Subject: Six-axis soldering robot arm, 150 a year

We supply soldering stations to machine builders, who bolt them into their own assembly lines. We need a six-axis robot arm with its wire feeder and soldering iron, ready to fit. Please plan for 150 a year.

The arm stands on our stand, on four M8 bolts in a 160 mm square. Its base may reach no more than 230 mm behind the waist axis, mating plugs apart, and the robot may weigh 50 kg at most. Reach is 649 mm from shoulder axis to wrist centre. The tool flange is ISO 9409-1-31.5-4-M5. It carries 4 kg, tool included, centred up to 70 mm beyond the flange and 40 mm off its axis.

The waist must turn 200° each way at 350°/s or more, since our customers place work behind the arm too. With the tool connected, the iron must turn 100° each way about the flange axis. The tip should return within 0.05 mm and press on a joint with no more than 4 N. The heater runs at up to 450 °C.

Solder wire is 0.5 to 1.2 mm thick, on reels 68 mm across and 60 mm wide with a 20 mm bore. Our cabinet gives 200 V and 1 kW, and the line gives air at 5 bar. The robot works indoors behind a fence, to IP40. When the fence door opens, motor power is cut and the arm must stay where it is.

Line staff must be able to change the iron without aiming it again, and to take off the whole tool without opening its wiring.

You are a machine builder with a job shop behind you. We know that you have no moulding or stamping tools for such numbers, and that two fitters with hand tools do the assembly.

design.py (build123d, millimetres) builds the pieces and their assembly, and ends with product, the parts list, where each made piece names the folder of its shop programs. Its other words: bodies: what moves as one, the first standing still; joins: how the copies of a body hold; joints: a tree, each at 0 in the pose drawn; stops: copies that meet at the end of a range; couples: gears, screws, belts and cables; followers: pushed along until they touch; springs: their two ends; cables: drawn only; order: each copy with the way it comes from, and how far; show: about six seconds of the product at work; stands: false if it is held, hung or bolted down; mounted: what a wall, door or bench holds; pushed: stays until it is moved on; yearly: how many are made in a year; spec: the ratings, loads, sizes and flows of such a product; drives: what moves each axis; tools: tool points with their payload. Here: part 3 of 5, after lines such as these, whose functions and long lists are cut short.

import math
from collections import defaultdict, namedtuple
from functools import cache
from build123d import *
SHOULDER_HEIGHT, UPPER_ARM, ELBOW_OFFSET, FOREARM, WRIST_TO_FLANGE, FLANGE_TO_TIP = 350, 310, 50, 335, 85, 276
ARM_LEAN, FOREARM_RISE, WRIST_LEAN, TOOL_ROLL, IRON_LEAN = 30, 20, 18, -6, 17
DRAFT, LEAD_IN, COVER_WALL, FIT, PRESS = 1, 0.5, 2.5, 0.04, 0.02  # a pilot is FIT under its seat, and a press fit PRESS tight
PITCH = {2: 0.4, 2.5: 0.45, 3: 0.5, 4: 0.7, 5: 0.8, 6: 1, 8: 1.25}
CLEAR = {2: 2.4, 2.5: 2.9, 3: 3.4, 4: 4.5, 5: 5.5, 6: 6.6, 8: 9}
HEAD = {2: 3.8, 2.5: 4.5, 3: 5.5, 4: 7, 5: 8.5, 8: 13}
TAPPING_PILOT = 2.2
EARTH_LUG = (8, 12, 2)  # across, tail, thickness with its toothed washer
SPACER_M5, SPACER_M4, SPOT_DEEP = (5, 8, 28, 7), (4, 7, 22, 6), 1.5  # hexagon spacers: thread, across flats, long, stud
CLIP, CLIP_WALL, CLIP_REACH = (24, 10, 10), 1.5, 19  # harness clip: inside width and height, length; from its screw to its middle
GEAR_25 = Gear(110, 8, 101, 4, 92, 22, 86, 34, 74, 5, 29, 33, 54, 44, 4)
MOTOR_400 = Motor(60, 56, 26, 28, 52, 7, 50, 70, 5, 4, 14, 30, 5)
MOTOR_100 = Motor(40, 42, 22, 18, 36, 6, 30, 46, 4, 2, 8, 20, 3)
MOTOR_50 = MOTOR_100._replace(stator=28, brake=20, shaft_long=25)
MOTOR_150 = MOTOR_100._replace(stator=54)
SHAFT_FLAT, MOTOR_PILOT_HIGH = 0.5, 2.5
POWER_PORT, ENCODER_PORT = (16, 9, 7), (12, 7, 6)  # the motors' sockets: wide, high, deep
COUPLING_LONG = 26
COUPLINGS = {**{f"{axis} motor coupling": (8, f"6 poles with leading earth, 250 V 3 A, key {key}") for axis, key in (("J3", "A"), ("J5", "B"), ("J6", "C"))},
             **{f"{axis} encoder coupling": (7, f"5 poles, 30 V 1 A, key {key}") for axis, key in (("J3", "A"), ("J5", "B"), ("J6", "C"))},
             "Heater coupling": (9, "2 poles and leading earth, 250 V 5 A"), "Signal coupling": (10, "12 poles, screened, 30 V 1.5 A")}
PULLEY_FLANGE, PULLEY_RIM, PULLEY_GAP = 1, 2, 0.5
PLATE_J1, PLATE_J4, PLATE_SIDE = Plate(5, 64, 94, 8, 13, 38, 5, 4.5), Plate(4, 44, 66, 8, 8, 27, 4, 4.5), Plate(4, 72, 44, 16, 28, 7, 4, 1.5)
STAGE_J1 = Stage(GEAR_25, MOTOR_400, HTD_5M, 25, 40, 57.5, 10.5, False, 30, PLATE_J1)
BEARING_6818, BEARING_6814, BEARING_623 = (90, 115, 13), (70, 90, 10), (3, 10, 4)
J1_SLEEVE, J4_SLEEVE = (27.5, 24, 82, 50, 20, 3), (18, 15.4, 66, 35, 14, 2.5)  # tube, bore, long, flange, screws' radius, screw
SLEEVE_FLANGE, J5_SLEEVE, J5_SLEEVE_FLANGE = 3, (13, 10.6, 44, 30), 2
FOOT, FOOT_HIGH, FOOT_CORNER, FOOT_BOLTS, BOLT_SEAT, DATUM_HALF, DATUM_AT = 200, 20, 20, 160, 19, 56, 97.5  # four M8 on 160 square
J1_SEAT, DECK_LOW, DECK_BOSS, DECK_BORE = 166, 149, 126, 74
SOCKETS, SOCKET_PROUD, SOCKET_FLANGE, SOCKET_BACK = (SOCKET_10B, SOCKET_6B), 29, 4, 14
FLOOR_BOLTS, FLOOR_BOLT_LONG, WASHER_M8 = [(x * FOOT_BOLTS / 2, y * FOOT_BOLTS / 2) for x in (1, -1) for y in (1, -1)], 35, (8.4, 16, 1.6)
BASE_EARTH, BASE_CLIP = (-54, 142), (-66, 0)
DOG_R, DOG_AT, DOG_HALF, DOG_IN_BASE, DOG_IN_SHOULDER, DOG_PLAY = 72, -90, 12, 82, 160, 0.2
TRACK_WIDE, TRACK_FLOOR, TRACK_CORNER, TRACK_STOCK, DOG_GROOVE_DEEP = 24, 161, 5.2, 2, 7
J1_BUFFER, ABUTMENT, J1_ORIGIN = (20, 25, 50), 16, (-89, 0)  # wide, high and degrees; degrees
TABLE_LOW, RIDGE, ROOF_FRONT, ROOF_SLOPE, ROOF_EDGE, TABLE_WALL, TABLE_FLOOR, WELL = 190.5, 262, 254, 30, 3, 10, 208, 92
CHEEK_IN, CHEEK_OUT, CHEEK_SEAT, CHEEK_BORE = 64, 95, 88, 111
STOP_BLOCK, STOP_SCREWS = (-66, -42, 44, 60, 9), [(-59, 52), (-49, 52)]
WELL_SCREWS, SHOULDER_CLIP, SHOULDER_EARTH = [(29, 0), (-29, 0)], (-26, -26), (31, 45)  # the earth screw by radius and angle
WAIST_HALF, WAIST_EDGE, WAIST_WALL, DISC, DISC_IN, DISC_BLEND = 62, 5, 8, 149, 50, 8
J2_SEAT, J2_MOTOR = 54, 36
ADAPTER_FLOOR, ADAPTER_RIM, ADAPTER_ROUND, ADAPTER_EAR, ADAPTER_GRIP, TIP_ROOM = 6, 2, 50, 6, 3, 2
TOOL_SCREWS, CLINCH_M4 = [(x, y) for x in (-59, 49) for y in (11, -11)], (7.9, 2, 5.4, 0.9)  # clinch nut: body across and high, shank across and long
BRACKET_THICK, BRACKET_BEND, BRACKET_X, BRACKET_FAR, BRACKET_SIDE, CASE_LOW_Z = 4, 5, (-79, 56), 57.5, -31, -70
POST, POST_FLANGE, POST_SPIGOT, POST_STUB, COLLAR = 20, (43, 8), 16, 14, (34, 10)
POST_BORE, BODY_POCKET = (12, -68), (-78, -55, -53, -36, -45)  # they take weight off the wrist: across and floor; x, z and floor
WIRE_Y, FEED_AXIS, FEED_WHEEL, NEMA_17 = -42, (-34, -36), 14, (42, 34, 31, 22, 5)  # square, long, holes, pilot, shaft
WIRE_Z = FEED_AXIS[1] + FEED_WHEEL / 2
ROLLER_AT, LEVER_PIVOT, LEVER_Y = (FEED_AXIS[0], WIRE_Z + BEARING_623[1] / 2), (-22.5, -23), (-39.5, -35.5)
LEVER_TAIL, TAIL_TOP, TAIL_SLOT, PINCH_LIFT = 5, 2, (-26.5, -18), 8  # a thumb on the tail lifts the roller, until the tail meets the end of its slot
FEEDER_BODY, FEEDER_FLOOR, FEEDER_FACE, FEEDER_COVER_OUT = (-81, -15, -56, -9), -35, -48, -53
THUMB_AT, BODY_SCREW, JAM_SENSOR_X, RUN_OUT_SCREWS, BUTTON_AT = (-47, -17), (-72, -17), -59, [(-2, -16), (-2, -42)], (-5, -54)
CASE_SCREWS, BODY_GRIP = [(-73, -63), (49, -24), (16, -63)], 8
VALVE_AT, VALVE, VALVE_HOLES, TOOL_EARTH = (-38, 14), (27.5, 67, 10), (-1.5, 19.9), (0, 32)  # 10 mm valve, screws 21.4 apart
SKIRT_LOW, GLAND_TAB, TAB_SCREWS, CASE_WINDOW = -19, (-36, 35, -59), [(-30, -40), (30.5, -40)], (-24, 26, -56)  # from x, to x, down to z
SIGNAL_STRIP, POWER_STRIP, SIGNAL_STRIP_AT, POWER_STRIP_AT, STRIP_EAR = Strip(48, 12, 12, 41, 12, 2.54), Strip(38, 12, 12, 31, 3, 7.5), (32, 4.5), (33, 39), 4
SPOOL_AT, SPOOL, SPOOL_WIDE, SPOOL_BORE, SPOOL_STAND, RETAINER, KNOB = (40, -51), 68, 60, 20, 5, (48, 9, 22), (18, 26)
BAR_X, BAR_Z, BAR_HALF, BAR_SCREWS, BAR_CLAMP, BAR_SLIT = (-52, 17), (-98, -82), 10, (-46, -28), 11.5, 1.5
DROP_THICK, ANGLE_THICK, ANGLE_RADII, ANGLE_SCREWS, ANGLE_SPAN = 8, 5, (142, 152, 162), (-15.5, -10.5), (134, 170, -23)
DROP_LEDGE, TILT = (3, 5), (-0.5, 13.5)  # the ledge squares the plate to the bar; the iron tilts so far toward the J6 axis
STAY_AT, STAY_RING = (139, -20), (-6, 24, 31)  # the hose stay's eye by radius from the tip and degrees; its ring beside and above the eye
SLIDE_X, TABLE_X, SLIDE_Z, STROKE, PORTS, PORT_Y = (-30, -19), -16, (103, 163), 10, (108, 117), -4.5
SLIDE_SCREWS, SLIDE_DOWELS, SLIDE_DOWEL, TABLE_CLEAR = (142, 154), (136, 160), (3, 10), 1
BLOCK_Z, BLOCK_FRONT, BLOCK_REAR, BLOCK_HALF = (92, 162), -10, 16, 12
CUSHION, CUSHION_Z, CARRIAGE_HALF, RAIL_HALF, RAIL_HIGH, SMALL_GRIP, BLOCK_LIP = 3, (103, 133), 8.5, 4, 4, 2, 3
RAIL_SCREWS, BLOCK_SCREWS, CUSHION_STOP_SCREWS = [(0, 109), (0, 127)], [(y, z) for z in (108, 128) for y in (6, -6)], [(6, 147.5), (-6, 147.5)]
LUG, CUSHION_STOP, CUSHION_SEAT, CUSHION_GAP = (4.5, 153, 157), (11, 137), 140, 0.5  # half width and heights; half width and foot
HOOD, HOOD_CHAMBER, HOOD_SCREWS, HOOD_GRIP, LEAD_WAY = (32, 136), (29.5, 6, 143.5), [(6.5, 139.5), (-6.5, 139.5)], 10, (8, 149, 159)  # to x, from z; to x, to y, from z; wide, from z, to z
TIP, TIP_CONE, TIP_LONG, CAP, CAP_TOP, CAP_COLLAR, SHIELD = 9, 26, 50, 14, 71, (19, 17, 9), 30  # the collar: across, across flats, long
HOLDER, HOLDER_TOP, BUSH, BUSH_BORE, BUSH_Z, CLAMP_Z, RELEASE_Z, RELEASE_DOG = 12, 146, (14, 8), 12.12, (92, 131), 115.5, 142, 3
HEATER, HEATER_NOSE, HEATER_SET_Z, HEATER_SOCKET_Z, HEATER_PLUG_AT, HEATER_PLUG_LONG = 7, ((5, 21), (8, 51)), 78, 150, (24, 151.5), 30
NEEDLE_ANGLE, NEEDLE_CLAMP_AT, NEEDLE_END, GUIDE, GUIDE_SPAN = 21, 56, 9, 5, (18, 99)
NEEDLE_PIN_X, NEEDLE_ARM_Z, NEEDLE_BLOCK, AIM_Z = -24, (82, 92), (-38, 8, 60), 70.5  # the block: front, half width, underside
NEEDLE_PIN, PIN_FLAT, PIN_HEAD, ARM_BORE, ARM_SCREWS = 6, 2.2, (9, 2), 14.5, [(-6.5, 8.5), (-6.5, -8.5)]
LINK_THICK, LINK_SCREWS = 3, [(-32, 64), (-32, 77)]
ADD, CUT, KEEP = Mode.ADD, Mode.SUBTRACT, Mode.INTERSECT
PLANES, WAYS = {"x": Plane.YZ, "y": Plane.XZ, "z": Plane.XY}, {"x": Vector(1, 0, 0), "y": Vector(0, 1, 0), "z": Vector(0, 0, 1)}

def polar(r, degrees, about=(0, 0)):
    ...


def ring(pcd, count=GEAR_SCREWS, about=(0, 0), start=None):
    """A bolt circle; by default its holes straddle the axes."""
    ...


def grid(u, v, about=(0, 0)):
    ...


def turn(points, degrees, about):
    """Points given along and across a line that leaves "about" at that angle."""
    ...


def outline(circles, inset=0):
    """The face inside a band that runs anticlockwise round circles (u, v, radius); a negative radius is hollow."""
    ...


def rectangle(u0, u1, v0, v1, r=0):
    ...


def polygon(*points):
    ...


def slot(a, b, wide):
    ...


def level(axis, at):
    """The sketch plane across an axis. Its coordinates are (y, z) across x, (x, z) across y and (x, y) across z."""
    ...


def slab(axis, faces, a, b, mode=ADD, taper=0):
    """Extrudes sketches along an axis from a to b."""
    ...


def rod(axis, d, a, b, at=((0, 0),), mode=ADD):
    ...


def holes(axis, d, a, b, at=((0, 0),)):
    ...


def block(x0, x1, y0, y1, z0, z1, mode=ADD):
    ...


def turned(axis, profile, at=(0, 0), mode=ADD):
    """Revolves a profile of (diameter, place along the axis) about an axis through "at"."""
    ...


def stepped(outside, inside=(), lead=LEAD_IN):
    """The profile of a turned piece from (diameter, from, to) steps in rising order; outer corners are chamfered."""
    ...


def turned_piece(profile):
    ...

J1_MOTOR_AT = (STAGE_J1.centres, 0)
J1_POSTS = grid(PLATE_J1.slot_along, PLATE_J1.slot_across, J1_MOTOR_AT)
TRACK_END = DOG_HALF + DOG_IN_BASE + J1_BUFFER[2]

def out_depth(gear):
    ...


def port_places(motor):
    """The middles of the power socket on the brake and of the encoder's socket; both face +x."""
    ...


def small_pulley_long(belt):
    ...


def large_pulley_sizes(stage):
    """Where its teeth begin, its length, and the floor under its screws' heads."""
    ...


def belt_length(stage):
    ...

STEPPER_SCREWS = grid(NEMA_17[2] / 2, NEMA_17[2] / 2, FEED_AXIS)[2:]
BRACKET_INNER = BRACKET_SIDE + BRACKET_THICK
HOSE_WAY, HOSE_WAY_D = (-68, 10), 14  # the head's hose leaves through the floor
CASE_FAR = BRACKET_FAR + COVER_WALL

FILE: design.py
def make_feeder_case():
    x0, x1, far = BRACKET_X[0] - 3, BRACKET_X[1] + 3, CASE_FAR
    with BuildPart() as case:
        block(x0, x1, BRACKET_INNER, far, CASE_LOW_Z, 0)
        fillet(case.edges().filter_by(Axis.Z).group_by(Axis.Y)[-1] + case.edges().filter_by(Axis.Y).group_by(Axis.Z)[0], 2)
        block(x0 + COVER_WALL, x1 - COVER_WALL, BRACKET_INNER, far - COVER_WALL, CASE_LOW_Z + COVER_WALL, 0, CUT)
        slab("y", [slot((x, z), (x, CASE_LOW_Z + 4) if z < CASE_LOW_Z / 2 else (x1 - 4, z), 7) for x, z in CASE_SCREWS], BRACKET_INNER, BRACKET_INNER + 10)  # each boss runs into floor or wall
        holes("y", TAPPING_PILOT, BRACKET_INNER, BRACKET_INNER + 10, CASE_SCREWS)
        slab("z", slot((0, 0), (0, BRACKET_SIDE), POST + 1), CASE_LOW_Z, CASE_LOW_Z + COVER_WALL, CUT)  # the case slides off past the post
        holes("z", HOSE_WAY_D, CASE_LOW_Z, CASE_LOW_Z + COVER_WALL, [HOSE_WAY])
        slab("y", rectangle(*CASE_WINDOW, 10, 4), BRACKET_FAR, far, CUT)  # round the glands
        holes("y", CLEAR[3], BRACKET_FAR, far, TAB_SCREWS)
        holes("x", 3.5, x0, x0 + 1, [(-16, -8), (-16, -48)])
    return case.part


FEEDER_POCKET = [(FEED_AXIS[0] + 11, -22.5, 5.5), (FEED_AXIS[0] - 1.5, -22.5, 5.5), (FEED_AXIS[0], FEED_AXIS[1], FEED_WHEEL / 2 + 1.5)]
NOZZLE_THREAD, NOZZLE_SEAT, WIRE_WAY, PLUNGER_ROOM = 8, 12, 2.5, (6.8, 24)
SPRING_Y, SPRING_Z, SPRING_D = sum(LEVER_Y) / 2, (ROLLER_AT[1] + 4, FEEDER_BODY[3] - 4), 4


def make_feeder_body():
    x0, x1, z0, z1 = FEEDER_BODY
    with BuildPart() as body:
        slab("y", rectangle(x0, x1, z0, z1, 3), FEEDER_FACE, BRACKET_SIDE)
        slab("y", outline(FEEDER_POCKET), FEEDER_FACE, FEEDER_FLOOR, CUT)
        slab("y", rectangle(*TAIL_SLOT, LEVER_PIVOT[1], z1 + 1), FEEDER_FACE, FEEDER_FLOOR, CUT)
        slab("y", rectangle(*BODY_POCKET[:4], 4), BODY_POCKET[4], BRACKET_SIDE, CUT)
        holes("y", FEED_WHEEL + 1, FEEDER_FLOOR, BRACKET_SIDE, [FEED_AXIS])
        holes("y", 3, FEEDER_FLOOR, BRACKET_SIDE, [LEVER_PIVOT])
        holes("y", CLEAR[3], FEEDER_FACE, BRACKET_SIDE, STEPPER_SCREWS + [BODY_SCREW])
        holes("y", 6, FEEDER_FACE, BRACKET_SIDE - BODY_GRIP, STEPPER_SCREWS + [BODY_SCREW])
        holes("y", 3, FEEDER_FACE, FEEDER_FACE + 9, [THUMB_AT])
        holes("y", 4, WIRE_Y + 1.5, BRACKET_SIDE, [(JAM_SENSOR_X, WIRE_Z)])
        holes("x", WIRE_WAY, x0, x1, [(WIRE_Y, WIRE_Z)])
        holes("x", PLUNGER_ROOM[0], x0, x0 + PLUNGER_ROOM[1], [(WIRE_Y, WIRE_Z)])
        holes("x", NOZZLE_THREAD, x0, x0 + NOZZLE_SEAT, [(WIRE_Y, WIRE_Z)])
        holes("z", 5, z1, SPRING_Z[0] - 1, [(ROLLER_AT[0], SPRING_Y - 0.5)])
    return body.part


def make_feeder_cover():
    x0, x1, z0, z1 = FEEDER_BODY
    with BuildPart() as cover:
        slab("y", rectangle(x0 - 3, x1 + 3, z0 - 3, z1 + 3, 4), FEEDER_COVER_OUT, BRACKET_SIDE - 0.5)
        fillet(cover.edges().group_by(Axis.Y)[0], 2)
        slab("y", rectangle(x0 - 0.5, x1 + 0.5, z0 - 0.5, z1 + 0.5, 3), FEEDER_COVER_OUT + 2, BRACKET_SIDE, CUT)
        rod("y", 10, FEEDER_COVER_OUT + 2, FEEDER_FACE, [THUMB_AT])
        rod("y", 6, FEEDER_COVER_OUT + 2, FEEDER_FACE, [(x0 + 5, z0 + 6), (x1 - 8, z0 + 14)])
        holes("y", CLEAR[3], FEEDER_COVER_OUT, FEEDER_FACE, [THUMB_AT])
        slab("x", slot((WIRE_Y, WIRE_Z), (0, WIRE_Z), 11), x0 - 4, x0, CUT)
        slab("x", slot((WIRE_Y, WIRE_Z), (0, WIRE_Z), 4), x1, x1 + 4, CUT)
        block(TAIL_SLOT[0], TAIL_SLOT[1] + 1.5, LEVER_Y[0] - 1, BRACKET_SIDE, z1, z1 + 4, CUT)  # for the pinch lever's tail
        slab("x", slot((WIRE_Y - 2, WIRE_Z + 12), (WIRE_Y - 2, WIRE_Z - 10), 4), x0 - 4, x0, CUT)  # window
        slab("y", slot((-73, WIRE_Z), (-66, WIRE_Z), 3), FEEDER_COVER_OUT, FEEDER_FACE, CUT)  # window on the wire
    return cover.part


# The wire runs between the wheel's knurled, hardened rim and the roller. A 0.8 mm wire is pinched with 19 N and drawn with about 9 N.
FEED_WHEEL_LONG, FEED_RIM = 13, 7
FEED_WHEEL_PROFILE = stepped([(FEED_WHEEL, 0, FEED_WHEEL_LONG)], [(NEMA_17[4] + 0.05, 0, FEED_WHEEL_LONG)], 0)
PINCH_SPRING = {"wire": 0.6, "outer": SPRING_D, "active_coils": 5, "fitted_length": SPRING_Z[1] - SPRING_Z[0], "free_length": SPRING_Z[1] - SPRING_Z[0] + 2}


def make_feed_wheel():
    with BuildPart() as wheel:
        turned("z", FEED_WHEEL_PROFILE)
        holes("x", 3, 0, FEED_WHEEL, [(0, 3.5)])
    return wheel.part


def make_pinch_lever():
    with BuildPart() as lever:
        slab("y", slot(LEVER_PIVOT, ROLLER_AT, 8), *LEVER_Y)
        slab("y", slot(LEVER_PIVOT, (LEVER_PIVOT[0], TAIL_TOP - LEVER_TAIL / 2), LEVER_TAIL), *LEVER_Y)
        fillet(lever.edges().filter_by(Axis.Y).filter_by_position(Axis.Z, LEVER_PIVOT[1] + 2.5, LEVER_PIVOT[1] + 3.9).filter_by_position(Axis.X, LEVER_PIVOT[0] - 3, LEVER_PIVOT[0] + 3), 1.6)
        rod("y", 5, LEVER_Y[0], WIRE_Y + BEARING_623[2] / 2, [ROLLER_AT])
        holes("y", 3, WIRE_Y, LEVER_Y[1], [ROLLER_AT])
        holes("y", 4.05, *LEVER_Y, [LEVER_PIVOT])
    return lever.part


def make_stepper():
    square, long, pitch, pilot, shaft = NEMA_17
    with BuildPart() as stepper:
        slab("z", rectangle(-square / 2, square / 2, -square / 2, square / 2, 4), -long, 0)
        rod("z", pilot, 0, 2)
        holes("z", shaft + 0.06, 4 - long, 2)
        holes("z", 3, -5.5, 0, grid(pitch / 2, pitch / 2))
    return stepper.part


def make_stepper_shaft():
    with BuildPart() as shaft:
        rod("z", NEMA_17[4], 4.1 - NEMA_17[1], 20)
        block(NEMA_17[4] / 2 - SHAFT_FLAT, 5, -5, 5, 3, 20, CUT)
    return shaft.part


EYE, EYE_FLARE, EYE_LONG = 2, 8, 7


def make_run_out_sensor():
    """Its eye flares toward the reel, so that wire from the far flange is led in over a radius."""
    x0, x1 = RUN_OUT_SCREWS[0][0] - 5, RUN_OUT_SCREWS[0][0] + 5
    with BuildPart() as sensor:
        slab("y", rectangle(x0, x1, RUN_OUT_SCREWS[1][1] - 4, RUN_OUT_SCREWS[0][1] + 4, 2), BRACKET_SIDE - 4, BRACKET_SIDE)
        block(x0, x1, WIRE_Y - 7, BRACKET_SIDE - 4, WIRE_Z - 7, WIRE_Z + 7)
        with BuildSketch(Plane((0, WIRE_Y, WIRE_Z))):
            with BuildLine():
                mouth = EYE / 2 + EYE_FLARE - math.sqrt(EYE_FLARE ** 2 - EYE_LONG ** 2)
                Polyline((x1, mouth), (x1, 0), (x0, 0), (x0, EYE / 2), (x1 - EYE_LONG, EYE / 2))
                TangentArc((x1 - EYE_LONG, EYE / 2), (x1, mouth), tangent=(1, 0))
            make_face()
        revolve(axis=Axis((0, WIRE_Y, WIRE_Z), (1, 0, 0)), mode=CUT)
        holes("y", CLEAR[3], BRACKET_SIDE - 4, BRACKET_SIDE, RUN_OUT_SCREWS)
    return sensor.part


# The guide tube hangs on a plunger that slides in the nozzle. Wire that jams pushes the tube away, and from 3 N on
# draws the plunger's head off the jam sensor. Every step down in the wire's way has a funnel
GUIDE_BORE, PLUNGER_STEM, PLUNGER_HEAD, PLUNGER_THREAD, JAM_TRAVEL = 1.5, 4, (6.5, 5), 5, 4
NOZZLE_RELIEF, NOZZLE_LONG, NOZZLE_BACK = (6.2, -2, 0), 22, 2 - NOZZLE_SEAT

NOZZLE = stepped([(NOZZLE_THREAD, NOZZLE_BACK, NOZZLE_RELIEF[1]), NOZZLE_RELIEF, (10, 0, NOZZLE_LONG)], [(PLUNGER_STEM + 0.1, NOZZLE_BACK, NOZZLE_LONG)], 0.1)
PLUNGER_BACK, JAM_SEAT, SLEEVE_AT = -PLUNGER_ROOM[1], PLUNGER_HEAD[1] - PLUNGER_ROOM[1], NOZZLE_LONG + 2
JAM_PLUNGER = stepped([(PLUNGER_HEAD[0], PLUNGER_BACK, JAM_SEAT), (5.2, JAM_SEAT, NOZZLE_BACK - JAM_TRAVEL), (PLUNGER_STEM, NOZZLE_BACK - JAM_TRAVEL, SLEEVE_AT + PLUNGER_THREAD)], lead=0.1)[:-2]
JAM_PLUNGER += [(GUIDE_BORE, SLEEVE_AT + PLUNGER_THREAD), (GUIDE_BORE, PLUNGER_BACK + 1.25), (GUIDE_BORE + 2.5, PLUNGER_BACK)]
JAM_SPRING = {"wire": 0.5, "outer": 6.4, "active_coils": 5, "fitted_length": NOZZLE_BACK - JAM_SEAT, "free_length": 14}
TUBE_SLEEVE = stepped([(7, 0, 19)], [(PLUNGER_STEM, 0, PLUNGER_THREAD), (2, PLUNGER_THREAD, 8), (3.1, 8, 19)], 0.1)
VALVE_PORTS = (4, 14.4)

# The knob is tight on the spindle's neck. Under it a spring presses retainer and reel with 6 N, which holds the wire back with 1.4 to 2 N.
# Reels 56 to 64 wide change that by a fifth
SPINDLE_NECK, SPINDLE_THREAD, SPRING_POCKET, RETAINER_FLOAT = 10, 12, (12.6, 8), 4.5
SPINDLE_STEP, SPINDLE_END = SPOOL_STAND + SPOOL_WIDE - RETAINER_FLOAT, SPOOL_STAND + SPOOL_WIDE + RETAINER[2] + RETAINER_FLOAT
SPINDLE = stepped([(28, 0, SPOOL_STAND), (SPOOL_BORE - 0.4, SPOOL_STAND, SPINDLE_STEP), (SPINDLE_NECK, SPINDLE_STEP, SPINDLE_END)],
                  [(5, 0, SPINDLE_THREAD), (0, SPINDLE_THREAD, SPINDLE_END - SPINDLE_THREAD), (5, SPINDLE_END - SPINDLE_THREAD, SPINDLE_END)], 0.3)
SPRING_SEAT = RETAINER[2] - SPRING_POCKET[1]
SPOOL_RETAINER = stepped([(RETAINER[0], 0, RETAINER[1]), (17, RETAINER[1], RETAINER[2])], [(SPINDLE_NECK + 0.2, 0, SPRING_SEAT), (SPRING_POCKET[0], SPRING_SEAT, RETAINER[2])])
DRAG_SPRING = {"wire": 0.7, "outer": 11.8, "active_coils": 6, "fitted_length": SPRING_POCKET[1] + RETAINER_FLOAT, "free_length": 32.5}


def make_spring(spring):
    return turned_piece(stepped([(spring["outer"], 0, spring["fitted_length"])], [(spring["outer"] - 2 * spring["wire"], 0, spring["fitted_length"])], 0))


def make_retainer():
    with BuildPart() as retainer:
        turned("z", SPOOL_RETAINER)
        holes("z", 4, 0, RETAINER[1], ring(32, 3, start=25))
    return retainer.part


def make_reel():
    return turned_piece(stepped([(SPOOL, 0, 3), (32, 3, SPOOL_WIDE - 3), (SPOOL, SPOOL_WIDE - 3, SPOOL_WIDE)], [(SPOOL_BORE, 0, SPOOL_WIDE)]))


def make_solder():
    return turned_piece(stepped([(SPOOL - 6, 3, SPOOL_WIDE - 3)], [(32, 3, SPOOL_WIDE - 3)], 0.8))


# ================================================================ iron head
TIP_AT = (0, ADAPTER_FLOOR - FLANGE_TO_TIP)
round_tip = lambda r, degrees: polar(r, 90 - degrees, TIP_AT)  # degrees from the J6 axis, toward the back
DROP_SCREWS = [round_tip(r, a) for r in ANGLE_RADII[::2] for a in ANGLE_SCREWS]
BAR_MID = sum(BAR_Z) / 2
SLIDE_HOLES, SLIDE_DOWEL_HOLES = ([(sum(SLIDE_X) / 2, z) for z in heights] for heights in (SLIDE_SCREWS, SLIDE_DOWELS))
on_iron = lambda points: turn(points, -IRON_LEAN, TIP_AT)


def make_clamp_bar():
    with BuildPart() as bar:
        slab("z", rectangle(*BAR_X, -BAR_HALF, BAR_HALF, 1), *BAR_Z)
        slab("z", rectangle(BAR_X[0] - 5, BAR_SCREWS[1] + 10, 0, BAR_HALF + 5, 2.2), *BAR_Z, CUT)
        holes("z", POST_STUB, *BAR_Z)
        block(0, BAR_X[1], -BAR_SLIT / 2, BAR_SLIT / 2, *BAR_Z, CUT)
        holes("y", CLEAR[4], -BAR_HALF, 0, [(x, BAR_MID) for x in (*BAR_SCREWS, BAR_CLAMP)])
        holes("y", 7.5, -BAR_HALF, 4 - BAR_HALF, [(x, BAR_MID) for x in (*BAR_SCREWS, BAR_CLAMP)])
        holes("y", 4, 0, BAR_HALF, [(BAR_CLAMP, BAR_MID), (0, BAR_MID)])
    return bar.part


def drop_outline():
    x0, x1 = BAR_X[0], BAR_SCREWS[1] + 6.5
    return outline([(x1 - 1, BAR_Z[1] - 1, 1), (x0 + 1, BAR_Z[1] - 1, 1), (x0 + 1, BAR_Z[0] - 1, 1), (-38, -145, 2), (-25, -142, 2)])


def make_drop_plate():
    with BuildPart() as plate:
        slab("y", drop_outline(), 0, DROP_THICK)
        slab("y", drop_outline() & rectangle(BAR_X[0] - 1, 0, BAR_Z[0] - DROP_LEDGE[1], BAR_Z[0]), -DROP_LEDGE[0], 0)
        holes("y", 4, 0, DROP_THICK, [(x, BAR_MID) for x in BAR_SCREWS])
        holes("y", 3, 0, DROP_THICK, DROP_SCREWS)
    return plate.part


def arc_band(r0, r1, a0, a1, round_ends):
    """A band round the iron's tip, between two radii and two angles."""
    at = lambda r, a: Vector(*round_tip(r, a))
    arcs = [Edge.make_three_point_arc(at(r, p), at(r, (p + q) / 2), at(r, q)) for r, p, q in ((r0, a0, a1), (r1, a1, a0))]
    mid, bulge = (r0 + r1) / 2, lambda a, way: Vector(*polar(way * (r1 - r0) / 2, -a))
    ends = [Edge.make_three_point_arc(at(r0, a), at(mid, a) + bulge(a, way), at(r1, a)) if round_ends else Edge.make_line(at(r0, a), at(r1, a)) for a, way in ((a0, -1), (a1, 1))]
    return Face(Wire(arcs + ends))


def make_angle_plate():
    """Its slots run round the tip, so that the iron tilts without leaving its aim."""
    y0, y1 = DROP_THICK, DROP_THICK + ANGLE_THICK
    with BuildPart() as plate:
        slab("y", arc_band(*ANGLE_SPAN, 15, False), y0, y1)
        slab("y", polygon(*on_iron([(SLIDE_X[1] - TABLE_CLEAR, 100), (40, 100), (40, 200), (SLIDE_X[1] - TABLE_CLEAR, 200)])), y0, y1, CUT)
        slab("y", [arc_band(r - CLEAR[3] / 2, r + CLEAR[3] / 2, ANGLE_SCREWS[0] + TILT[0], ANGLE_SCREWS[1] + TILT[1], True) for r in ANGLE_RADII], y0, y1, CUT)
        holes("y", CLEAR[3], y0, y1, on_iron(SLIDE_HOLES))
        holes("y", SLIDE_DOWEL[0], y0, y1, on_iron(SLIDE_DOWEL_HOLES))
        holes("y", 3, y0, y1, [round_tip(*STAY_AT)])
    return plate.part


def make_hose_stay():
    """An eye at the origin, and up z a ring that holds the end of the hose; the two air tubes pass through it unbroken."""
    y, low, high = STAY_RING
    with BuildPart() as stay:
        rod("y", 9, -4.5, 4.5)
        rod("z", 5, 3, high)
        turned("z", stepped([(13, low, high)]), (0, y))
        rod("x", 4, 0, -10, [(y, (low + high) / 2)])
        holes("z", 9, low - 3, high, [(0, y)])
        holes("z", 11, high - 4, high, [(0, y)])
        holes("y", CLEAR[3], -5, 5)
    return stay.part


def make_slide_body():
    with BuildPart() as body:
        block(*SLIDE_X, -DROP_THICK, DROP_THICK, *SLIDE_Z)
        block(SLIDE_X[1] - 3.1, SLIDE_X[1], -3.03, 3.03, *SLIDE_Z, CUT)
        holes("y", 3, DROP_THICK - 7, DROP_THICK, SLIDE_HOLES)
        holes("y", SLIDE_DOWEL[0] + 0.02, DROP_THICK - SLIDE_DOWEL[1] + ANGLE_THICK - 0.5, DROP_THICK, SLIDE_DOWEL_HOLES)
        holes("x", 5, SLIDE_X[0], SLIDE_X[0] + 4.5, [(PORT_Y, z) for z in PORTS])
    return body.part


def make_slide_table():
    with BuildPart() as table:
        block(SLIDE_X[1] + 0.05, TABLE_X, -DROP_THICK, DROP_THICK, *SLIDE_Z)
        block(SLIDE_X[1] - 3.05, SLIDE_X[1] + 0.05, -3, 3, SLIDE_Z[0] + 2 + STROKE, SLIDE_Z[1] - 2)
        holes("x", 2, SLIDE_X[1], TABLE_X, RAIL_SCREWS + CUSHION_STOP_SCREWS)
    return table.part


def make_cushion_rail():
    with BuildPart() as rail:
        block(TABLE_X, TABLE_X + RAIL_HIGH, -RAIL_HALF, RAIL_HALF, *CUSHION_Z)
        holes("x", CLEAR[2], TABLE_X, BLOCK_FRONT, RAIL_SCREWS)
        holes("x", HEAD[2] + 0.4, TABLE_X + SMALL_GRIP, BLOCK_FRONT, RAIL_SCREWS)
    return rail.part


def make_cushion_carriage():
    """The key reaches the rail's screws through it."""
    with BuildPart() as carriage:
        block(TABLE_X + 1, BLOCK_FRONT, -CARRIAGE_HALF, CARRIAGE_HALF, *CUSHION_Z)
        block(TABLE_X, TABLE_X + RAIL_HIGH + 0.05, -RAIL_HALF - 0.02, RAIL_HALF + 0.02, *CUSHION_Z, CUT)
        holes("x", HEAD[2] + 0.4, TABLE_X, BLOCK_FRONT, RAIL_SCREWS)
        holes("x", 2, BLOCK_FRONT - 4, BLOCK_FRONT, BLOCK_SCREWS)
    return carriage.part


def cushion_window():
    """The lug's room, the spring's, and the spring's seat, which is wider so that its round corners clear the coil."""
    half, low, high = LUG
    coil = CUSHION_SPRING["outer"] / 2
    return [rectangle(-half - 1.5, half + 1.5, low, high + CUSHION, 1.1), rectangle(-coil - 0.25, coil + 0.25, CUSHION_SEAT, low), rectangle(-coil - 1.2, coil + 1.2, CUSHION_SEAT, CUSHION_SEAT + 2.5, 1.1)]


def make_cushion_stop():
    (half, low), face = CUSHION_STOP, BLOCK_FRONT - CUSHION_GAP
    with BuildPart() as stop:
        slab("x", rectangle(-half, half, low, SLIDE_Z[1], 1.5), TABLE_X, face)
        for part in cushion_window():
            slab("x", part, TABLE_X, face, CUT)
        holes("x", CLEAR[2], TABLE_X, face, CUSHION_STOP_SCREWS)
        holes("x", HEAD[2] + 0.4, TABLE_X + SMALL_GRIP, face, CUSHION_STOP_SCREWS)
    return stop.part


def lead_way():
    return rectangle(0, BLOCK_REAR + 5, -LEAD_WAY[0] / 2, LEAD_WAY[0] / 2)


def make_heater_block():
    z0, z1 = BLOCK_Z
    with BuildPart() as piece:
        slab("y", outline([(BLOCK_REAR, z1, 0), (BLOCK_FRONT, z1, 0), (BLOCK_FRONT, z0, 0), (9, z0 + 1, 1), (BLOCK_REAR - 2, z0 + 24, 2)]), -BLOCK_HALF, BLOCK_HALF)
        block(BLOCK_FRONT - BLOCK_LIP, BLOCK_FRONT, CARRIAGE_HALF, BLOCK_HALF, *CUSHION_Z)  # the lip lies against the carriage's edge
        block(TABLE_X + CUSHION_GAP, BLOCK_FRONT, -LUG[0], LUG[0], *LUG[1:])
        holes("z", BUSH[0], z0, z1)
        holes("z", 3, z0, z0 + 7, ARM_SCREWS)
        slab("z", lead_way(), LEAD_WAY[1], z1, CUT)  # the socket's leads go in with it from above
        holes("x", 3, BLOCK_REAR - 7, BLOCK_REAR, HOOD_SCREWS)
        holes("x", CLEAR[2], BLOCK_FRONT, BLOCK_REAR, BLOCK_SCREWS)
        holes("x", HEAD[2] + 0.4, BLOCK_FRONT + SMALL_GRIP, BLOCK_REAR, BLOCK_SCREWS)  # they also air the holder's shank
        holes("y", 4, -BLOCK_HALF, 0, [(0, RELEASE_Z), (0, CLAMP_Z)])
        slab("y", [slot((-5, z), (6, z), 2.5) for z in COOLING_SLOTS], -BLOCK_HALF, 2 - BLOCK_HALF, CUT)
    return piece.part


def hood_chamber():
    return rectangle(COVER_WALL - BLOCK_HALF, HOOD_CHAMBER[1], HOOD_CHAMBER[2], LEAD_WAY[2], 2.6)


def make_heater_hood():
    """The socket's leads are joined to the connector with the hood off, and their slack folds into its chamber. Its tongue shuts their way in the block."""
    (back, low), top = HOOD, BLOCK_Z[1]
    with BuildPart() as hood:
        slab("x", rectangle(-BLOCK_HALF, BLOCK_HALF, low, top, 2), BLOCK_REAR, back)
        block(BUSH[0] / 2 + 0.3, BLOCK_REAR, 0.1 - LEAD_WAY[0] / 2, LEAD_WAY[0] / 2 - 0.1, LEAD_WAY[2], top)
        slab("x", hood_chamber(), BLOCK_REAR, HOOD_CHAMBER[0], CUT)
        holes("y", 12, HOOD_CHAMBER[1] - 3, BLOCK_HALF, [HEATER_PLUG_AT])
        holes("x", CLEAR[3], BLOCK_REAR, back, HOOD_SCREWS)
        holes("x", 6, BLOCK_REAR + HOOD_GRIP, back, HOOD_SCREWS)
    return hood.part


# The release screw's dog finds a hole in the holder, and the clamp screw presses the holder into both bushes. Backed out, they free the whole iron,
# which plugs in again at the same place.
# The cap draws the tip onto the heater's taper, 1 in 10; its thread is coated with anti-seize paste.
CAP_THREAD, CAP_WALL, TIP_SHANK, COOLING_SLOTS = 14, 0.8, 10.6, (104.5, 108.5)
HOLDER_LOW, SHIELD_Z = CAP_TOP - 8, (CAP_TOP + 1, CAP_TOP + 4)
HOLDER_RELIEF = (CAP_THREAD - 1.6, CAP_TOP - 1, SHIELD_Z[0])
HEATER_HOLDER = stepped([(CAP_THREAD, HOLDER_LOW, CAP_TOP - 1), HOLDER_RELIEF, (SHIELD, *SHIELD_Z), (14.4, SHIELD_Z[1], HEATER_SET_Z + 3), (HOLDER - 0.04, HEATER_SET_Z + 3, HOLDER_TOP)],
                        [(HEATER + 0.2, HOLDER_LOW, HOLDER_TOP)], 0.4)
on_nose = lambda z: (HEATER_NOSE[0][0] + (z - HEATER_NOSE[0][1]) / 10, z)
IRON_TIP = [(0, 0), (1, 0), (TIP, TIP_CONE - 4), (TIP, TIP_CONE + 2), (TIP_SHANK, TIP_CONE + 2), (TIP_SHANK, TIP_LONG), on_nose(TIP_LONG), on_nose(20), (0, 20)]
HEATER_CARTRIDGE = [(0, HEATER_NOSE[0][1]), *HEATER_NOSE, (HEATER_NOSE[1][0], HOLDER_LOW - 8), (11, HOLDER_LOW - 8), (11, HOLDER_LOW), (HEATER, HOLDER_LOW), (HEATER, HOLDER_TOP), (0, HOLDER_TOP)]
COLLAR_LOW = CAP_TOP - CAP_COLLAR[2]
HEATER_CAP = [(TIP + 0.2, TIP_CONE), (CAP - 2, TIP_CONE), (CAP, TIP_CONE + 2), (CAP, COLLAR_LOW - 4), (CAP_COLLAR[0], COLLAR_LOW - 1), (CAP_COLLAR[0], CAP_TOP), (CAP_THREAD, CAP_TOP),
              (CAP_THREAD, COLLAR_LOW), (CAP - 2 * CAP_WALL, COLLAR_LOW), (CAP - 2 * CAP_WALL, TIP_CONE + 2), (TIP + 0.2, TIP_CONE + 2)]
# The air slide lowers the block to the end of its stroke, and the joint lifts it 1 to 2 on the balls. The spring bears 1.2 N of the block's 3.7 N,
# which leaves 2.5 N on the tip. The balls add 0.15 N at the built-in lean, and 0.3 N at 30 degrees.
CUSHION_SPRING = {"wire": 0.35, "outer": 5, "active_coils": 8, "fitted_length": LUG[1] - CUSHION_SEAT, "free_length": 22}


def make_heater_holder():
    with BuildPart() as holder:
        turned("z", HEATER_HOLDER)
        holes("y", RELEASE_DOG + 0.1, -HOLDER, 0, [(0, RELEASE_Z)])
        holes("y", 3, -HOLDER, 0, [(0, HEATER_SET_Z)])
    return holder.part


def make_heater():
    with BuildPart() as heater:
        turned("z", HEATER_CARTRIDGE)
        block(-HEATER, HEATER, -HEATER, SHAFT_FLAT - HEATER / 2, HEATER_SET_Z - 2, HEATER_SET_Z + 2, CUT)
    return heater.part


def cap_flats():
    return [rectangle(-CAP, CAP, *sorted((side * CAP_COLLAR[1] / 2, side * CAP))) for side in (1, -1)]


def make_heater_cap():
    with BuildPart() as cap:
        turned("z", HEATER_CAP)
        slab("z", cap_flats(), COLLAR_LOW - 4, CAP_TOP, CUT)
    return cap.part


def make_needle_arm():
    with BuildPart() as arm:
        slab("z", outline([(0, 0, 14), (NEEDLE_PIN_X - 6, 0, 8)]), *NEEDLE_ARM_Z)
        holes("z", ARM_BORE, *NEEDLE_ARM_Z)
        holes("z", CLEAR[3], *NEEDLE_ARM_Z, ARM_SCREWS)
        holes("z", NEEDLE_PIN, *NEEDLE_ARM_Z, [(NEEDLE_PIN_X, 0)])
        holes("x", 4, NEEDLE_PIN_X - 14, NEEDLE_PIN_X, [(0, sum(NEEDLE_ARM_Z) / 2)])
    return arm.part


# The needle is aimed once, by turning its pin in the arm. The block swings aside on the pin's head, and its thumb screw finds the flat again.
NEEDLE_PIN_PROFILE = stepped([(PIN_HEAD[0], NEEDLE_BLOCK[2] - PIN_HEAD[1], NEEDLE_BLOCK[2]), (NEEDLE_PIN - 0.02, NEEDLE_BLOCK[2], NEEDLE_ARM_Z[1] - 0.5)], lead=0.3)


def pin_flat():
    return rectangle(-NEEDLE_PIN, NEEDLE_PIN, AIM_Z - 3, AIM_Z + 3)


def make_needle_pin():
    with BuildPart() as pin:
        turned("z", NEEDLE_PIN_PROFILE)
        slab("x", pin_flat(), -NEEDLE_PIN, -PIN_FLAT, CUT)
    return pin.part


def make_needle_block():
    front, half, low = NEEDLE_BLOCK
    with BuildPart() as piece:
        slab("z", outline([(NEEDLE_PIN_X, 0, half), (front + 1.5, half - 1.5, 1.5), (front + 1.5, 1.5 - half, 1.5)]), low, NEEDLE_ARM_Z[0])
        holes("z", NEEDLE_PIN, low, NEEDLE_ARM_Z[0], [(NEEDLE_PIN_X, 0)])
        holes("x", 3, front, NEEDLE_PIN_X, [(0, AIM_Z)])
        holes("y", 3, -half, half, LINK_SCREWS)
    return piece.part


on_needle = lambda reach: polar(reach, 180 - NEEDLE_ANGLE, (0, 1))


def make_needle_link():
    (x, low), (_, high) = LINK_SCREWS
    clamp = on_needle(NEEDLE_CLAMP_AT)
    with BuildPart() as link:
        slab("y", outline([(x, high, 4), (x - 7, 39, -3), (-47, 33, 4.5), (*clamp, 5), (-43, 25, -3.5), (x, 31.5, 4)]), NEEDLE_BLOCK[1], NEEDLE_BLOCK[1] + LINK_THICK)
        holes("y", CLEAR[3], 0, 20, LINK_SCREWS + [clamp])
    return link.part


NEEDLE_CLAMP_FAR = NEEDLE_BLOCK[1]
NEEDLE_CLAMP = stepped([(11, -8, NEEDLE_CLAMP_FAR)], [(3, -8, NEEDLE_CLAMP_FAR)], 0.4)
GUIDE_THREAD, GUIDE_THREAD_DEEP, NEEDLE_BORE = 3, 5, 1.4  # needle and tube fitting screw in; the bore passes wire of 0.5 to 1.2
GUIDE_WAY = (GUIDE_SPAN[0] + GUIDE_THREAD_DEEP, GUIDE_SPAN[1] - GUIDE_THREAD_DEEP)
SOLDER_NEEDLE = [(NEEDLE_BORE, NEEDLE_END), (1.9, NEEDLE_END), (1.9, GUIDE_SPAN[0] - 3), (GUIDE, GUIDE_SPAN[0] - 2), (GUIDE, GUIDE_SPAN[0]), (GUIDE_THREAD, GUIDE_SPAN[0]),
                 (GUIDE_THREAD, GUIDE_WAY[0] - 1), (2.3, GUIDE_WAY[0] - 1), (NEEDLE_BORE, GUIDE_WAY[0] - 3)]  # its funnel leads the wire in
NEEDLE_GUIDE = stepped([(GUIDE, *GUIDE_SPAN)], [(GUIDE_THREAD, GUIDE_SPAN[0], GUIDE_WAY[0]), (GUIDE_BORE, *GUIDE_WAY), (GUIDE_THREAD, GUIDE_WAY[1], GUIDE_SPAN[1])], 0)


def make_tube_fitting():
    """A small thumb screw at its side holds the guide tube."""
    with BuildPart() as fitting:
        turned("z", stepped([(GUIDE_THREAD, 1 - GUIDE_THREAD_DEEP, 0), (7, 0, 6), (5, 6, 18)], lead=0.2))
        turned("y", stepped([(2, 2, 7), (4.5, 7, 10)], lead=0.2), (0, 3))
        turned("z", [(0, -GUIDE_THREAD_DEEP), (NEEDLE_BORE, -GUIDE_THREAD_DEEP), (NEEDLE_BORE, -2), (2.3, 1), (3.1, 1), (3.1, 18), (0, 18)], mode=CUT)
    return fitting.part


def make_needle_clamp():
    with BuildPart() as clamp:
        turned("z", NEEDLE_CLAMP)
        holes("x", GUIDE + 0.1, -6, 6)
    return clamp.part


# ================================================================ standard parts
@cache
def make_screw(kind, size, long):
    """ISO 4762 cap, ISO 7380 button, ISO 4026 set or pan-head tapping screw; the shank points to -z."""
    head, high = {"ISO4762": (HEAD.get(size), size), "ISO7380": (1.9 * size, 0.55 * size), "TAPPING": (5.5, 2.4), "ISO4026": (0, 0)}[kind]
    top = {"ISO4762": head - 0.2 * size if head else 0, "ISO7380": 0.8 * size, "TAPPING": 3.6, "ISO4026": 0}[kind]
    crest = [(head, 0), (head, high * (0.9 if kind == "ISO4762" else 0.3)), (top, high)] if head else []
    with BuildPart() as screw:
        turned("z", [(0, -long), (0.77 * size, -long), (size, 0.12 * size - long), (size, 0), *crest, (0, high)])
        with BuildSketch(Plane.XY.offset(high)):
            RegularPolygon(size * (0.42 if kind == "ISO4762" else 0.29), 6)
        extrude(amount=-0.5 * size, mode=CUT)
    return screw.part


def make_floor_bolt():
    with BuildPart() as bolt:
        add(make_screw("ISO4762", 8, FLOOR_BOLT_LONG))
        holes("z", HEAD[8], -FLOOR_BOLT_LONG, -BOLT_SEAT - WASHER_M8[2])
    return bolt.part


def make_fitting(*steps, bore=0):
    """A round bought part, from (diameter, from, to) steps."""
    return turned_piece(stepped(steps, [(bore, steps[0][1], steps[-1][2])], 0.3))


def make_nut(across, bore, high):
    with BuildPart() as nut:
        with BuildSketch():
            RegularPolygon(across / 2, 6, major_radius=False)
            Circle(bore / 2, mode=CUT)
        extrude(amount=high)
    return nut.part


def make_coupling(across, bore=0):
    """Plug and socket, drawn mated."""
    half = COUPLING_LONG / 2
    return make_fitting((across, 0, half - 0.5), (across - 1, half - 0.5, half + 0.5), (across, half + 0.5, COUPLING_LONG), bore=bore)


def make_earth_lug():
    across, tail, thick = EARTH_LUG
    with BuildPart() as lug:
        slab("z", outline([(0, 0, across / 2), (tail - 2, 0, 2)]), 0, thick)
        holes("z", 4.3, 0, thick)
    return lug.part


def make_clinch_nut():
    across, high, shank, long = CLINCH_M4
    return turned_piece(stepped([(shank, -long, 0), (across, 0, high)], [(4, -long, high)], 0))


def strip_poles(strip):
    return [(strip.pitch * (k - (strip.poles - 1) / 2), side * strip.wide / 4) for k in range(strip.poles) for side in (1, -1)]


def make_terminal_strip(strip):
    """Lies on z = 0; each pole has two push-in entries in its top."""
    with BuildPart() as piece:
        slab("z", rectangle(-strip.long / 2, strip.long / 2, -strip.wide / 2, strip.wide / 2, 1), 0, STRIP_EAR)
        block(3.5 - strip.screws / 2, strip.screws / 2 - 3.5, -strip.wide / 2, strip.wide / 2, 0, strip.high)
        holes("z", CLEAR[3], 0, STRIP_EAR, ring(strip.screws, 2, start=0))
        holes("z", min(0.6 * strip.pitch, 3), strip.high - 2, strip.high, strip_poles(strip))
    return piece.part


def make_valve():
    """Lies flat under z = 0. Its two outlets face -x, its inlet +x, and its coil -y."""
    wide, long, thick = VALVE
    with BuildPart() as valve:
        slab("z", rectangle(-wide / 2, wide / 2, -long / 2, long / 2, 1), -thick, 0)
        holes("z", 3.2, -thick, 0, [(0, y) for y in VALVE_HOLES])
        holes("x", 4, -wide / 2, 6 - wide / 2, [(y, -thick / 2) for y in VALVE_PORTS])
        holes("x", 4, wide / 2 - 6, wide / 2, [(sum(VALVE_PORTS) / 2, -thick / 2)])
    return valve.part


def make_socket(size):
    """A bulkhead housing with its keyed insert, and the pegs for the hood's latch."""
    wide, high, proud, (across, along) = size.wide, size.high, SOCKET_PROUD, (side / 2 for side in size.way)
    with BuildPart() as socket:
        slab("z", rectangle(-wide / 2, wide / 2, -high / 2, high / 2, 4), 0, SOCKET_FLANGE)
        slab("z", rectangle(-across - 1, across + 1, -along - 4, along + 4, 5), 0, proud)
        slab("z", rectangle(0.3 - across, across - 0.3, 0.3 - along, along - 0.3, 2), -SOCKET_BACK, 0)
        slab("z", rectangle(2 - across, across - 2, -along, along, 2), 12, proud, CUT)
        block(-2, 2, along - 3, along, 12, proud)
        rod("y", 6, -along - 8, -along - 2, [(0, 20)])
        rod("y", 6, along + 2, along + 8, [(0, 20)])
        holes("z", CLEAR[4], 0, SOCKET_FLANGE, grid(*size.holes))
    return socket.part


# ================================================================ where everything goes, in the order of assembly
WORLD = Location()
UPPER = Pos(0, 0, SHOULDER_HEIGHT) * Rot(0, ARM_LEAN, 0)
ELBOW = Pos((UPPER * Pos(0, 0, UPPER_ARM)).position) * Rot(0, FOREARM_RISE, 0)
WRIST = Pos((ELBOW * Pos(-FOREARM, 0, ELBOW_OFFSET)).position) * Rot(0, WRIST_LEAN, 0)
FLANGE = WRIST * Pos(0, 0, -WRIST_TO_FLANGE) * Rot(0, 0, TOOL_ROLL)
TOOL = FLANGE * Pos(0, 0, -ADAPTER_FLOOR)
IRON = FLANGE * Pos(0, 0, -FLANGE_TO_TIP) * Rot(0, IRON_LEAN, 0)
X, Y, Z = WAYS.values()

places, bodies, pieces, joins, joints, couples, drives = defaultdict(list), defaultdict(list), {}, [], [], [], []
order, bench, ports, couplings, stops, springs = [], [], {}, {}, [], []


def point(frame, *at):
    return [round(v, 3) for v in (frame * Pos(*at)).position]


def toward(frame, way):
    return [round(v, 6) for v in (frame * Pos(way)).position - frame.position]


def facing(frame, at, up, along=None):
    """A place in a frame, with its z along "up" and its x along "along"."""
    return frame * Plane(at, x_dir=along or (Y if abs(up.X) > 0.9 else X), z_dir=up).location


def copy(name, body, place):
    places[name].append(place)
    bodies[body].append(label := f"{name}-{len(places[name])}")
    return label


def put(copies, frame=WORLD, way=Z, travel=300, **how):
    (bench[-1] if bench else order).append({"put": copies if isinstance(copies, list) else [copies], **(how or {"from": toward(frame, way), "travel": travel})})


def fit(name, body, place, way=Z, travel=300):
    """Puts one copy in its place, from a direction of that place."""
    put(label := copy(name, body, place), place, way, travel)
    return label


def aside():
    bench.append([])


def bring(name, frame, way=Z, travel=300, **how):
    steps = bench.pop()
    (bench[-1] if bench else order).append({"group": name, "steps": steps})
    put("@" + name, frame, way, travel, **how)


def screws(size, long, body, frame, points=((0, 0),), z=0, kind="ISO4762", flip=False, **how):
    """Screws whose heads bear on the frame's plane at z; flip: the heads lie under it."""
    words = {"ISO4762": "Cap screw M", "ISO7380": "Button screw M", "ISO4026": "Set screw M", "TAPPING": "Tapping screw "}[kind]
    name = f"{words}{size}x{long}"
    pieces[name] = {"bought": f"{kind} {'' if kind == 'TAPPING' else 'M'}{size}x{long}", "finish": "blackened steel" if kind == "ISO4026" else "zinc steel"}
    labels = [copy(name, body, frame * Pos(u, v, z) * Rot(180 * flip, 0, 0)) for u, v in points]
    put(labels, frame, -Z if flip else Z, 300, **how)
    return labels


def across(frame, axis, at):
    """The sketch plane across an axis, as a place. Across y its z points to the near side."""
    return frame * level(axis, at).location


def thread(male, d, a, b, pitch=None, at=(0, 0)):
    return {"male": male, "d": d, "pitch": pitch or PITCH[d], "from": [*at, a], "to": [*at, b]}


def bought(name, what, finish, grams, material="steel", threads=()):
    pieces[name] = {"bought": what, "finish": finish, "material": material, "grams": grams, **({"threads": list(threads)} if threads else {})}


def hinge(name, on, moves, frame, way=Z, **more):
    joints.append({"name": name, "type": "hinge", "on": on, "moves": moves, "at": point(frame, 0, 0, 0), "axis": toward(frame, way), **more})


def slide(name, on, moves, frame, travel, way=Z):
    joints.append({"name": name, "type": "slide", "on": on, "moves": moves, "at": point(frame, 0, 0, 0), "axis": toward(frame, way), "range": [0, travel]})


def reducer(name, gear, ratio, grams, place, housing_body, output_body, wave_body, way):
    what = f"strain wave reducer unit size {name}, {ratio}:1, {'hollow shaft' if gear.hollow else 'for a motor shaft'}, with crossed roller bearing, lip seal at the output and gap seals at the input"
    part = f"Reducer {name} " + ("" if gear.hollow else "direct ")
    bought(part + "flexspline", what, "bright steel", round(grams * 0.36))
    bought(part + "output", what, "bright steel", round(grams * 0.42), threads=[thread(False, gear.out_screw, gear.long, gear.long - out_depth(gear), at=at) for at in ring(gear.out_pcd)])
    bought(part + "wave generator", what, "dark grey steel", round(grams * 0.22),
           threads=[thread(False, gear.hub_screw, -gear.thick - 1, 2 * gear.hub_screw + 3 - gear.thick, at=at) for at in ring(gear.hub_pcd, 4)] * bool(gear.hollow))
    labels = [copy(part + word, body, place) for word, body in (("flexspline", housing_body), ("output", output_body), ("wave generator", wave_body))]
    put(labels, place, way)
    return labels


def servo(motor, place, body, rotor_body, sockets=0):
    """sockets: how far round from the place's x they face."""
    watts, grams, amps = {MOTOR_400: (400, 1800, 2.6), MOTOR_150: (150, 830, 1.6), MOTOR_100: (100, 680, 0.9), MOTOR_50: (50, 480, 0.8)}[motor]
    what = f"AC servo motor {watts} W 200 V {amps} A, {motor.square} square, short built-in type, with 24 V spring brake, absolute encoder and keyed sockets"
    part = f"Servo {watts} W "
    bought(part + "stator", what, "black paint", round(grams * 0.55))
    bought(part + "brake", what, "grey paint", round(grams * 0.22))
    bought(part + "encoder", what, "dark red plastic", round(grams * 0.06), "PBT-GF30")
    bought(part + "rotor", what, "bright steel", round(grams * 0.17), threads=[thread(False, motor.end_screw, motor.shaft_long, motor.shaft_long - 2 * motor.end_screw - 2)])
    case = place * Rot(0, 0, sockets)
    labels = [copy(part + word, *((rotor_body, place) if word == "rotor" else (body, case))) for word in ("stator", "rotor", "brake", "encoder")]
    ports[rotor_body[:2]] = [(body, case * Pos(x - size[2], y, z)) for (x, y, z), size in zip(port_places(motor), (POWER_PORT, ENCODER_PORT))]
    put(labels, place, -Z)
    return labels


def bearing(name, size, grams, place, inner_body, outer_body):
    for word, share in (("inner", 0.35), ("outer", 0.65)):
        bought(f"Bearing {name} {word} ring", f"sealed ball bearing {name}-2RS C3, {size[0]} x {size[1]} x {size[2]}", "bright steel", round(grams * share, 1))
    labels = [copy(f"Bearing {name} inner ring", inner_body, place), copy(f"Bearing {name} outer ring", outer_body, place)]
    put(labels, place, Z)
    return labels


def large_pulley(axis, stage, gear_place):
    place = gear_place * Pos(0, 0, -stage.gear.thick - 1) * Rot(180, 0, 0)
    label = fit(f"{axis} large pulley", f"{axis} input", place)
    screws(stage.gear.hub_screw, stage.screw_long, f"{axis} input", place, ring(stage.gear.hub_pcd, 4), large_pulley_sizes(stage)[2])
    return label


def motor_on_plate(axis, stage, place, body, plate_name, sockets=0):
    """On the bench: motor, slotted plate and pulley. The place's x points away from the reducer."""
    motor, belt, rotor = stage.motor, stage.belt, f"{axis} rotor"
    aside()
    fit(plate_name, body, place)
    labels = servo(motor, place, body, rotor, sockets)
    screws(motor.screw, motor.flange + stage.plate.thick, body, place, ring(motor.pcd, motor.screws, start=45), -motor.flange, flip=True)
    hub = place * Pos(0, 0, stage.plate.thick + PULLEY_GAP)
    pulley = fit(f"Motor pulley {belt.pitch}M", rotor, hub)
    for way in (X, Y):
        screws(belt.set_screw, belt.set_long, rotor, facing(hub, way * (motor.shaft / 2 - SHAFT_FLAT + belt.set_long) + Z * belt.hub_long / 2, way, Z), kind="ISO4026")
    return labels, pulley


def belt_on(axis, stage, place, body):
    belt = stage.belt
    bought(f"{axis} belt", f"toothed belt HTD {belt_length(stage)}-{belt.pitch}M-{belt.wide}, glass cord", "black rubber", round(belt_length(stage) * belt.wide * belt.pitch / 1300), "rubber CR")
    low = stage.plate.thick + PULLEY_GAP + small_pulley_long(belt) - (belt.face + belt.wide) / 2
    put(label := copy(f"{axis} belt", body, place * Pos(0, 0, low)), in_place="wound")
    return label


def belted_axis(axis, stage, body, gear_place, motor_place, unit, ratio, motor, small, large, belt, sense=1):
    """Joints and couples from an axis back to its motor. sense: whether the reducer's z is the axis's."""
    hinge(f"{axis} input", body, f"{axis} input", gear_place)
    hinge(f"{axis} rotor", body, f"{axis} rotor", Pos(motor_place.position - gear_place.position) * gear_place)
    couples.append({"follows": f"{axis} input", "drive": axis, "ratio": sense * ratio, "between": [unit[2], unit[1]], "unit": True})
    couples.append({"follows": f"{axis} rotor", "drive": f"{axis} input", "between": [small, large], "belt": belt})


def drive(axis, motor, rated, peak, speed):
    """rated: at most what the motor gives at 80% efficiency, and what the reducer bears on average; peak likewise."""
    drives.append({"joint": axis, "by": motor[:2], "rated": rated, "peak": peak, "speed": speed, "brake": True})


def earth(body, place, long):
    """A ring terminal under a screw of its own, on a face that is left bare."""
    bought("Earth lug", "earth ring terminal M4 with toothed washer", "bright tin", 1, "copper")
    fit("Earth lug", body, place)
    screws(4, long, body, place, z=EARTH_LUG[2])
    return place


def gland(name, body, place, wall, **how):
    fit(name, body, place)
    put(copy(name + " nut", body, place * Pos(0, 0, -wall - 3)), place, -Z, **how)


def spacers(size, body, frame, points=((0, 0),)):
    """Hexagon spacers, screwed into the frame's plane. Gives the plane of their ends."""
    screw, flats, long, stud = size
    name = f"Spacer M{screw}x{long}"
    bought(name, f"hexagon spacer M{screw} x {long}, male and female, {flats} across flats", "zinc steel", round(flats ** 2 * long / 165),
           threads=[thread(True, screw, 0, -stud), thread(False, screw, long, long - 2 * screw - 1)])
    put([copy(name, body, frame * Pos(u, v)) for u, v in points], frame)
    return frame * Pos(0, 0, long)


def clip(body, place, **how):
    """Gives the middle of the clip's loop."""
    bought("Harness clip", "cable clip for a flat bundle 24 x 10, screwed", "black plastic", 2, "PA6")
    put(copy("Harness clip", body, place), place, **how)
    screws(4, 8, body, place, z=CLIP_WALL)
    return place * Pos(CLIP_REACH, 0, CLIP_WALL + CLIP[1] / 2)

def coupling(name, body, place, frame=WORLD, way=Z, **how):
    """It lies in its lead, along the place's z, and is tied to the harness."""
    across, what = COUPLINGS[name]
    bought(name, f"in-line cable connector, plug and socket, push-pull, {across} across, {what}", "black plastic", round(across ** 2 / 14), "PBT-GF30")
    couplings[name] = body, place
    put(copy(name, body, place), frame, way, **how)


def wave_spring(axis, size, newtons, body, place):
    bore, outside, high = size
    bought(f"{axis} wave spring", f"bearing preload wave spring {bore:g} x {outside:g}, free height {high + 3:g}, {newtons} N at {high:g}", "bright steel", round(bore / 15), "spring steel")
    fit(f"{axis} wave spring", body, place)


def sprung(label, place, spring, low, high):
    """A coil spring that stands on its place, between the bodies at its lower and upper end."""
    springs.append({"copy": label, "from": [low, point(place, 0, 0, 0)], "to": [high, point(place, 0, 0, spring["fitted_length"])]})


def plate_slots(stage):
    return grid(stage.plate.slot_along, stage.plate.slot_across)


# ---- J1
fit("Base", "base", WORLD)
G1 = Pos(0, 0, J1_SEAT)
j1_unit = reducer(25, GEAR_25, 50, 2100, G1, "base", "shoulder", "J1 input", Z)
screws(4, 16, "base", G1, ring(GEAR_25.pcd))
j1_large = large_pulley("J1", STAGE_J1, G1)
UNDER_DECK = facing(WORLD, (0, 0, DECK_LOW + SPOT_DEEP), -Z)
M1 = Pos(*J1_MOTOR_AT, DECK_LOW + SPOT_DEEP - SPACER_M5[2] - PLATE_J1.thick)
spacers(SPACER_M5, "base", UNDER_DECK, J1_POSTS)
BASE_LOOP = clip("base", spacers(SPACER_M4, "base", UNDER_DECK * Pos(*BASE_CLIP)))
# At J1 and J4 the belt is hung on the large pulley first. The motor goes in at the slack end of its slots, pulley into the loop, and is drawn back.
j1_belt = belt_on("J1", STAGE_J1, M1, "base")
j1_motor, j1_small = motor_on_plate("J1", STAGE_J1, M1, "base", "J1 motor plate", 180)
bring("J1 motor", M1, -Z)
screws(5, 14, "base", M1, plate_slots(STAGE_J1), flip=True)
j1_buffers = [fit("J1 buffer", "base", Pos(0, 0, TRACK_FLOOR) * Rot(0, 0, DOG_AT - 90 + side * (TRACK_END - J1_BUFFER[2] / 2))) for side in (1, -1)]
joins += [[buffer, "Base-1", "glue"] for buffer in j1_buffers]
dog = fit("Stop dog", "stop dog", DOG := Pos(0, 0, TRACK_FLOOR) * Rot(0, 0, DOG_AT - 90))
fit("Shoulder", "shoulder", WORLD)
screws(5, 16, "shoulder", WORLD, ring(GEAR_25.out_pcd), TABLE_FLOOR)
fit("J1 cable sleeve", "shoulder", Pos(0, 0, TABLE_FLOOR) * Rot(0, 0, 90))
screws(3, 10, "shoulder", WORLD, ring(2 * J1_SLEEVE[4], 2, start=90), TABLE_FLOOR + SLEEVE_FLANGE)
SHOULDER_LUG = earth("shoulder", Rot(0, 0, SHOULDER_EARTH[1]) * Pos(SHOULDER_EARTH[0], 0, TABLE_FLOOR), 8)
SHOULDER_LOOP = clip("shoulder", spacers(SPACER_M4, "shoulder", Pos(*SHOULDER_CLIP, TABLE_FLOOR)))
fit("Well cover", "shoulder", WORLD)
screws(3, 16, "shoulder", WORLD, WELL_SCREWS, TABLE_FLOOR + 10)
fit("Stop block", "shoulder", Pos(0, 0, RIDGE))
screws(4, 12, "shoulder", WORLD, STOP_SCREWS, RIDGE + STOP_BLOCK[4] - 4.5)
hinge("J1", "base", "shoulder", G1, range=[-240, 240])
hinge("stop dog", "base", "stop dog", DOG, range=[-DOG_IN_BASE, DOG_IN_BASE])
stops += [{"joint": "stop dog", "at": side * DOG_IN_BASE, "between": [dog, buffer]} for side, buffer in zip((1, -1), j1_buffers)]
belted_axis("J1", STAGE_J1, "base", G1, M1, j1_unit, 51, j1_motor, j1_small, j1_large, j1_belt)
drive("J1", j1_motor, 51, 127, 420)

# ---- J2: the motor and the reducer's housing ride in the upper arm, and the output stands on the far cheek
G2, M2 = facing(UPPER, (0, J2_SEAT, 0), Y), facing(UPPER, (0, J2_MOTOR, 0), Y)
J2_SHAFT_END = J2_MOTOR + MOTOR_400.shaft_long - J2_SEAT
FAR_CHEEK, NEAR_CHEEK = (facing(WORLD, (0, side * CHEEK_SEAT, SHOULDER_HEIGHT), Y * side) for side in (1, -1))
aside()
fit("Upper arm", "upper arm", UPPER)
j2_bearing = bearing(6818, BEARING_6818, 280, across(UPPER, "y", BEARING_6818[2] - WAIST_HALF), "shoulder", "upper arm")
bring("upper arm", UPPER)
aside()
fit("J2 support ring", "shoulder", NEAR_CHEEK)  # it carries the arm while motor and reducer go in
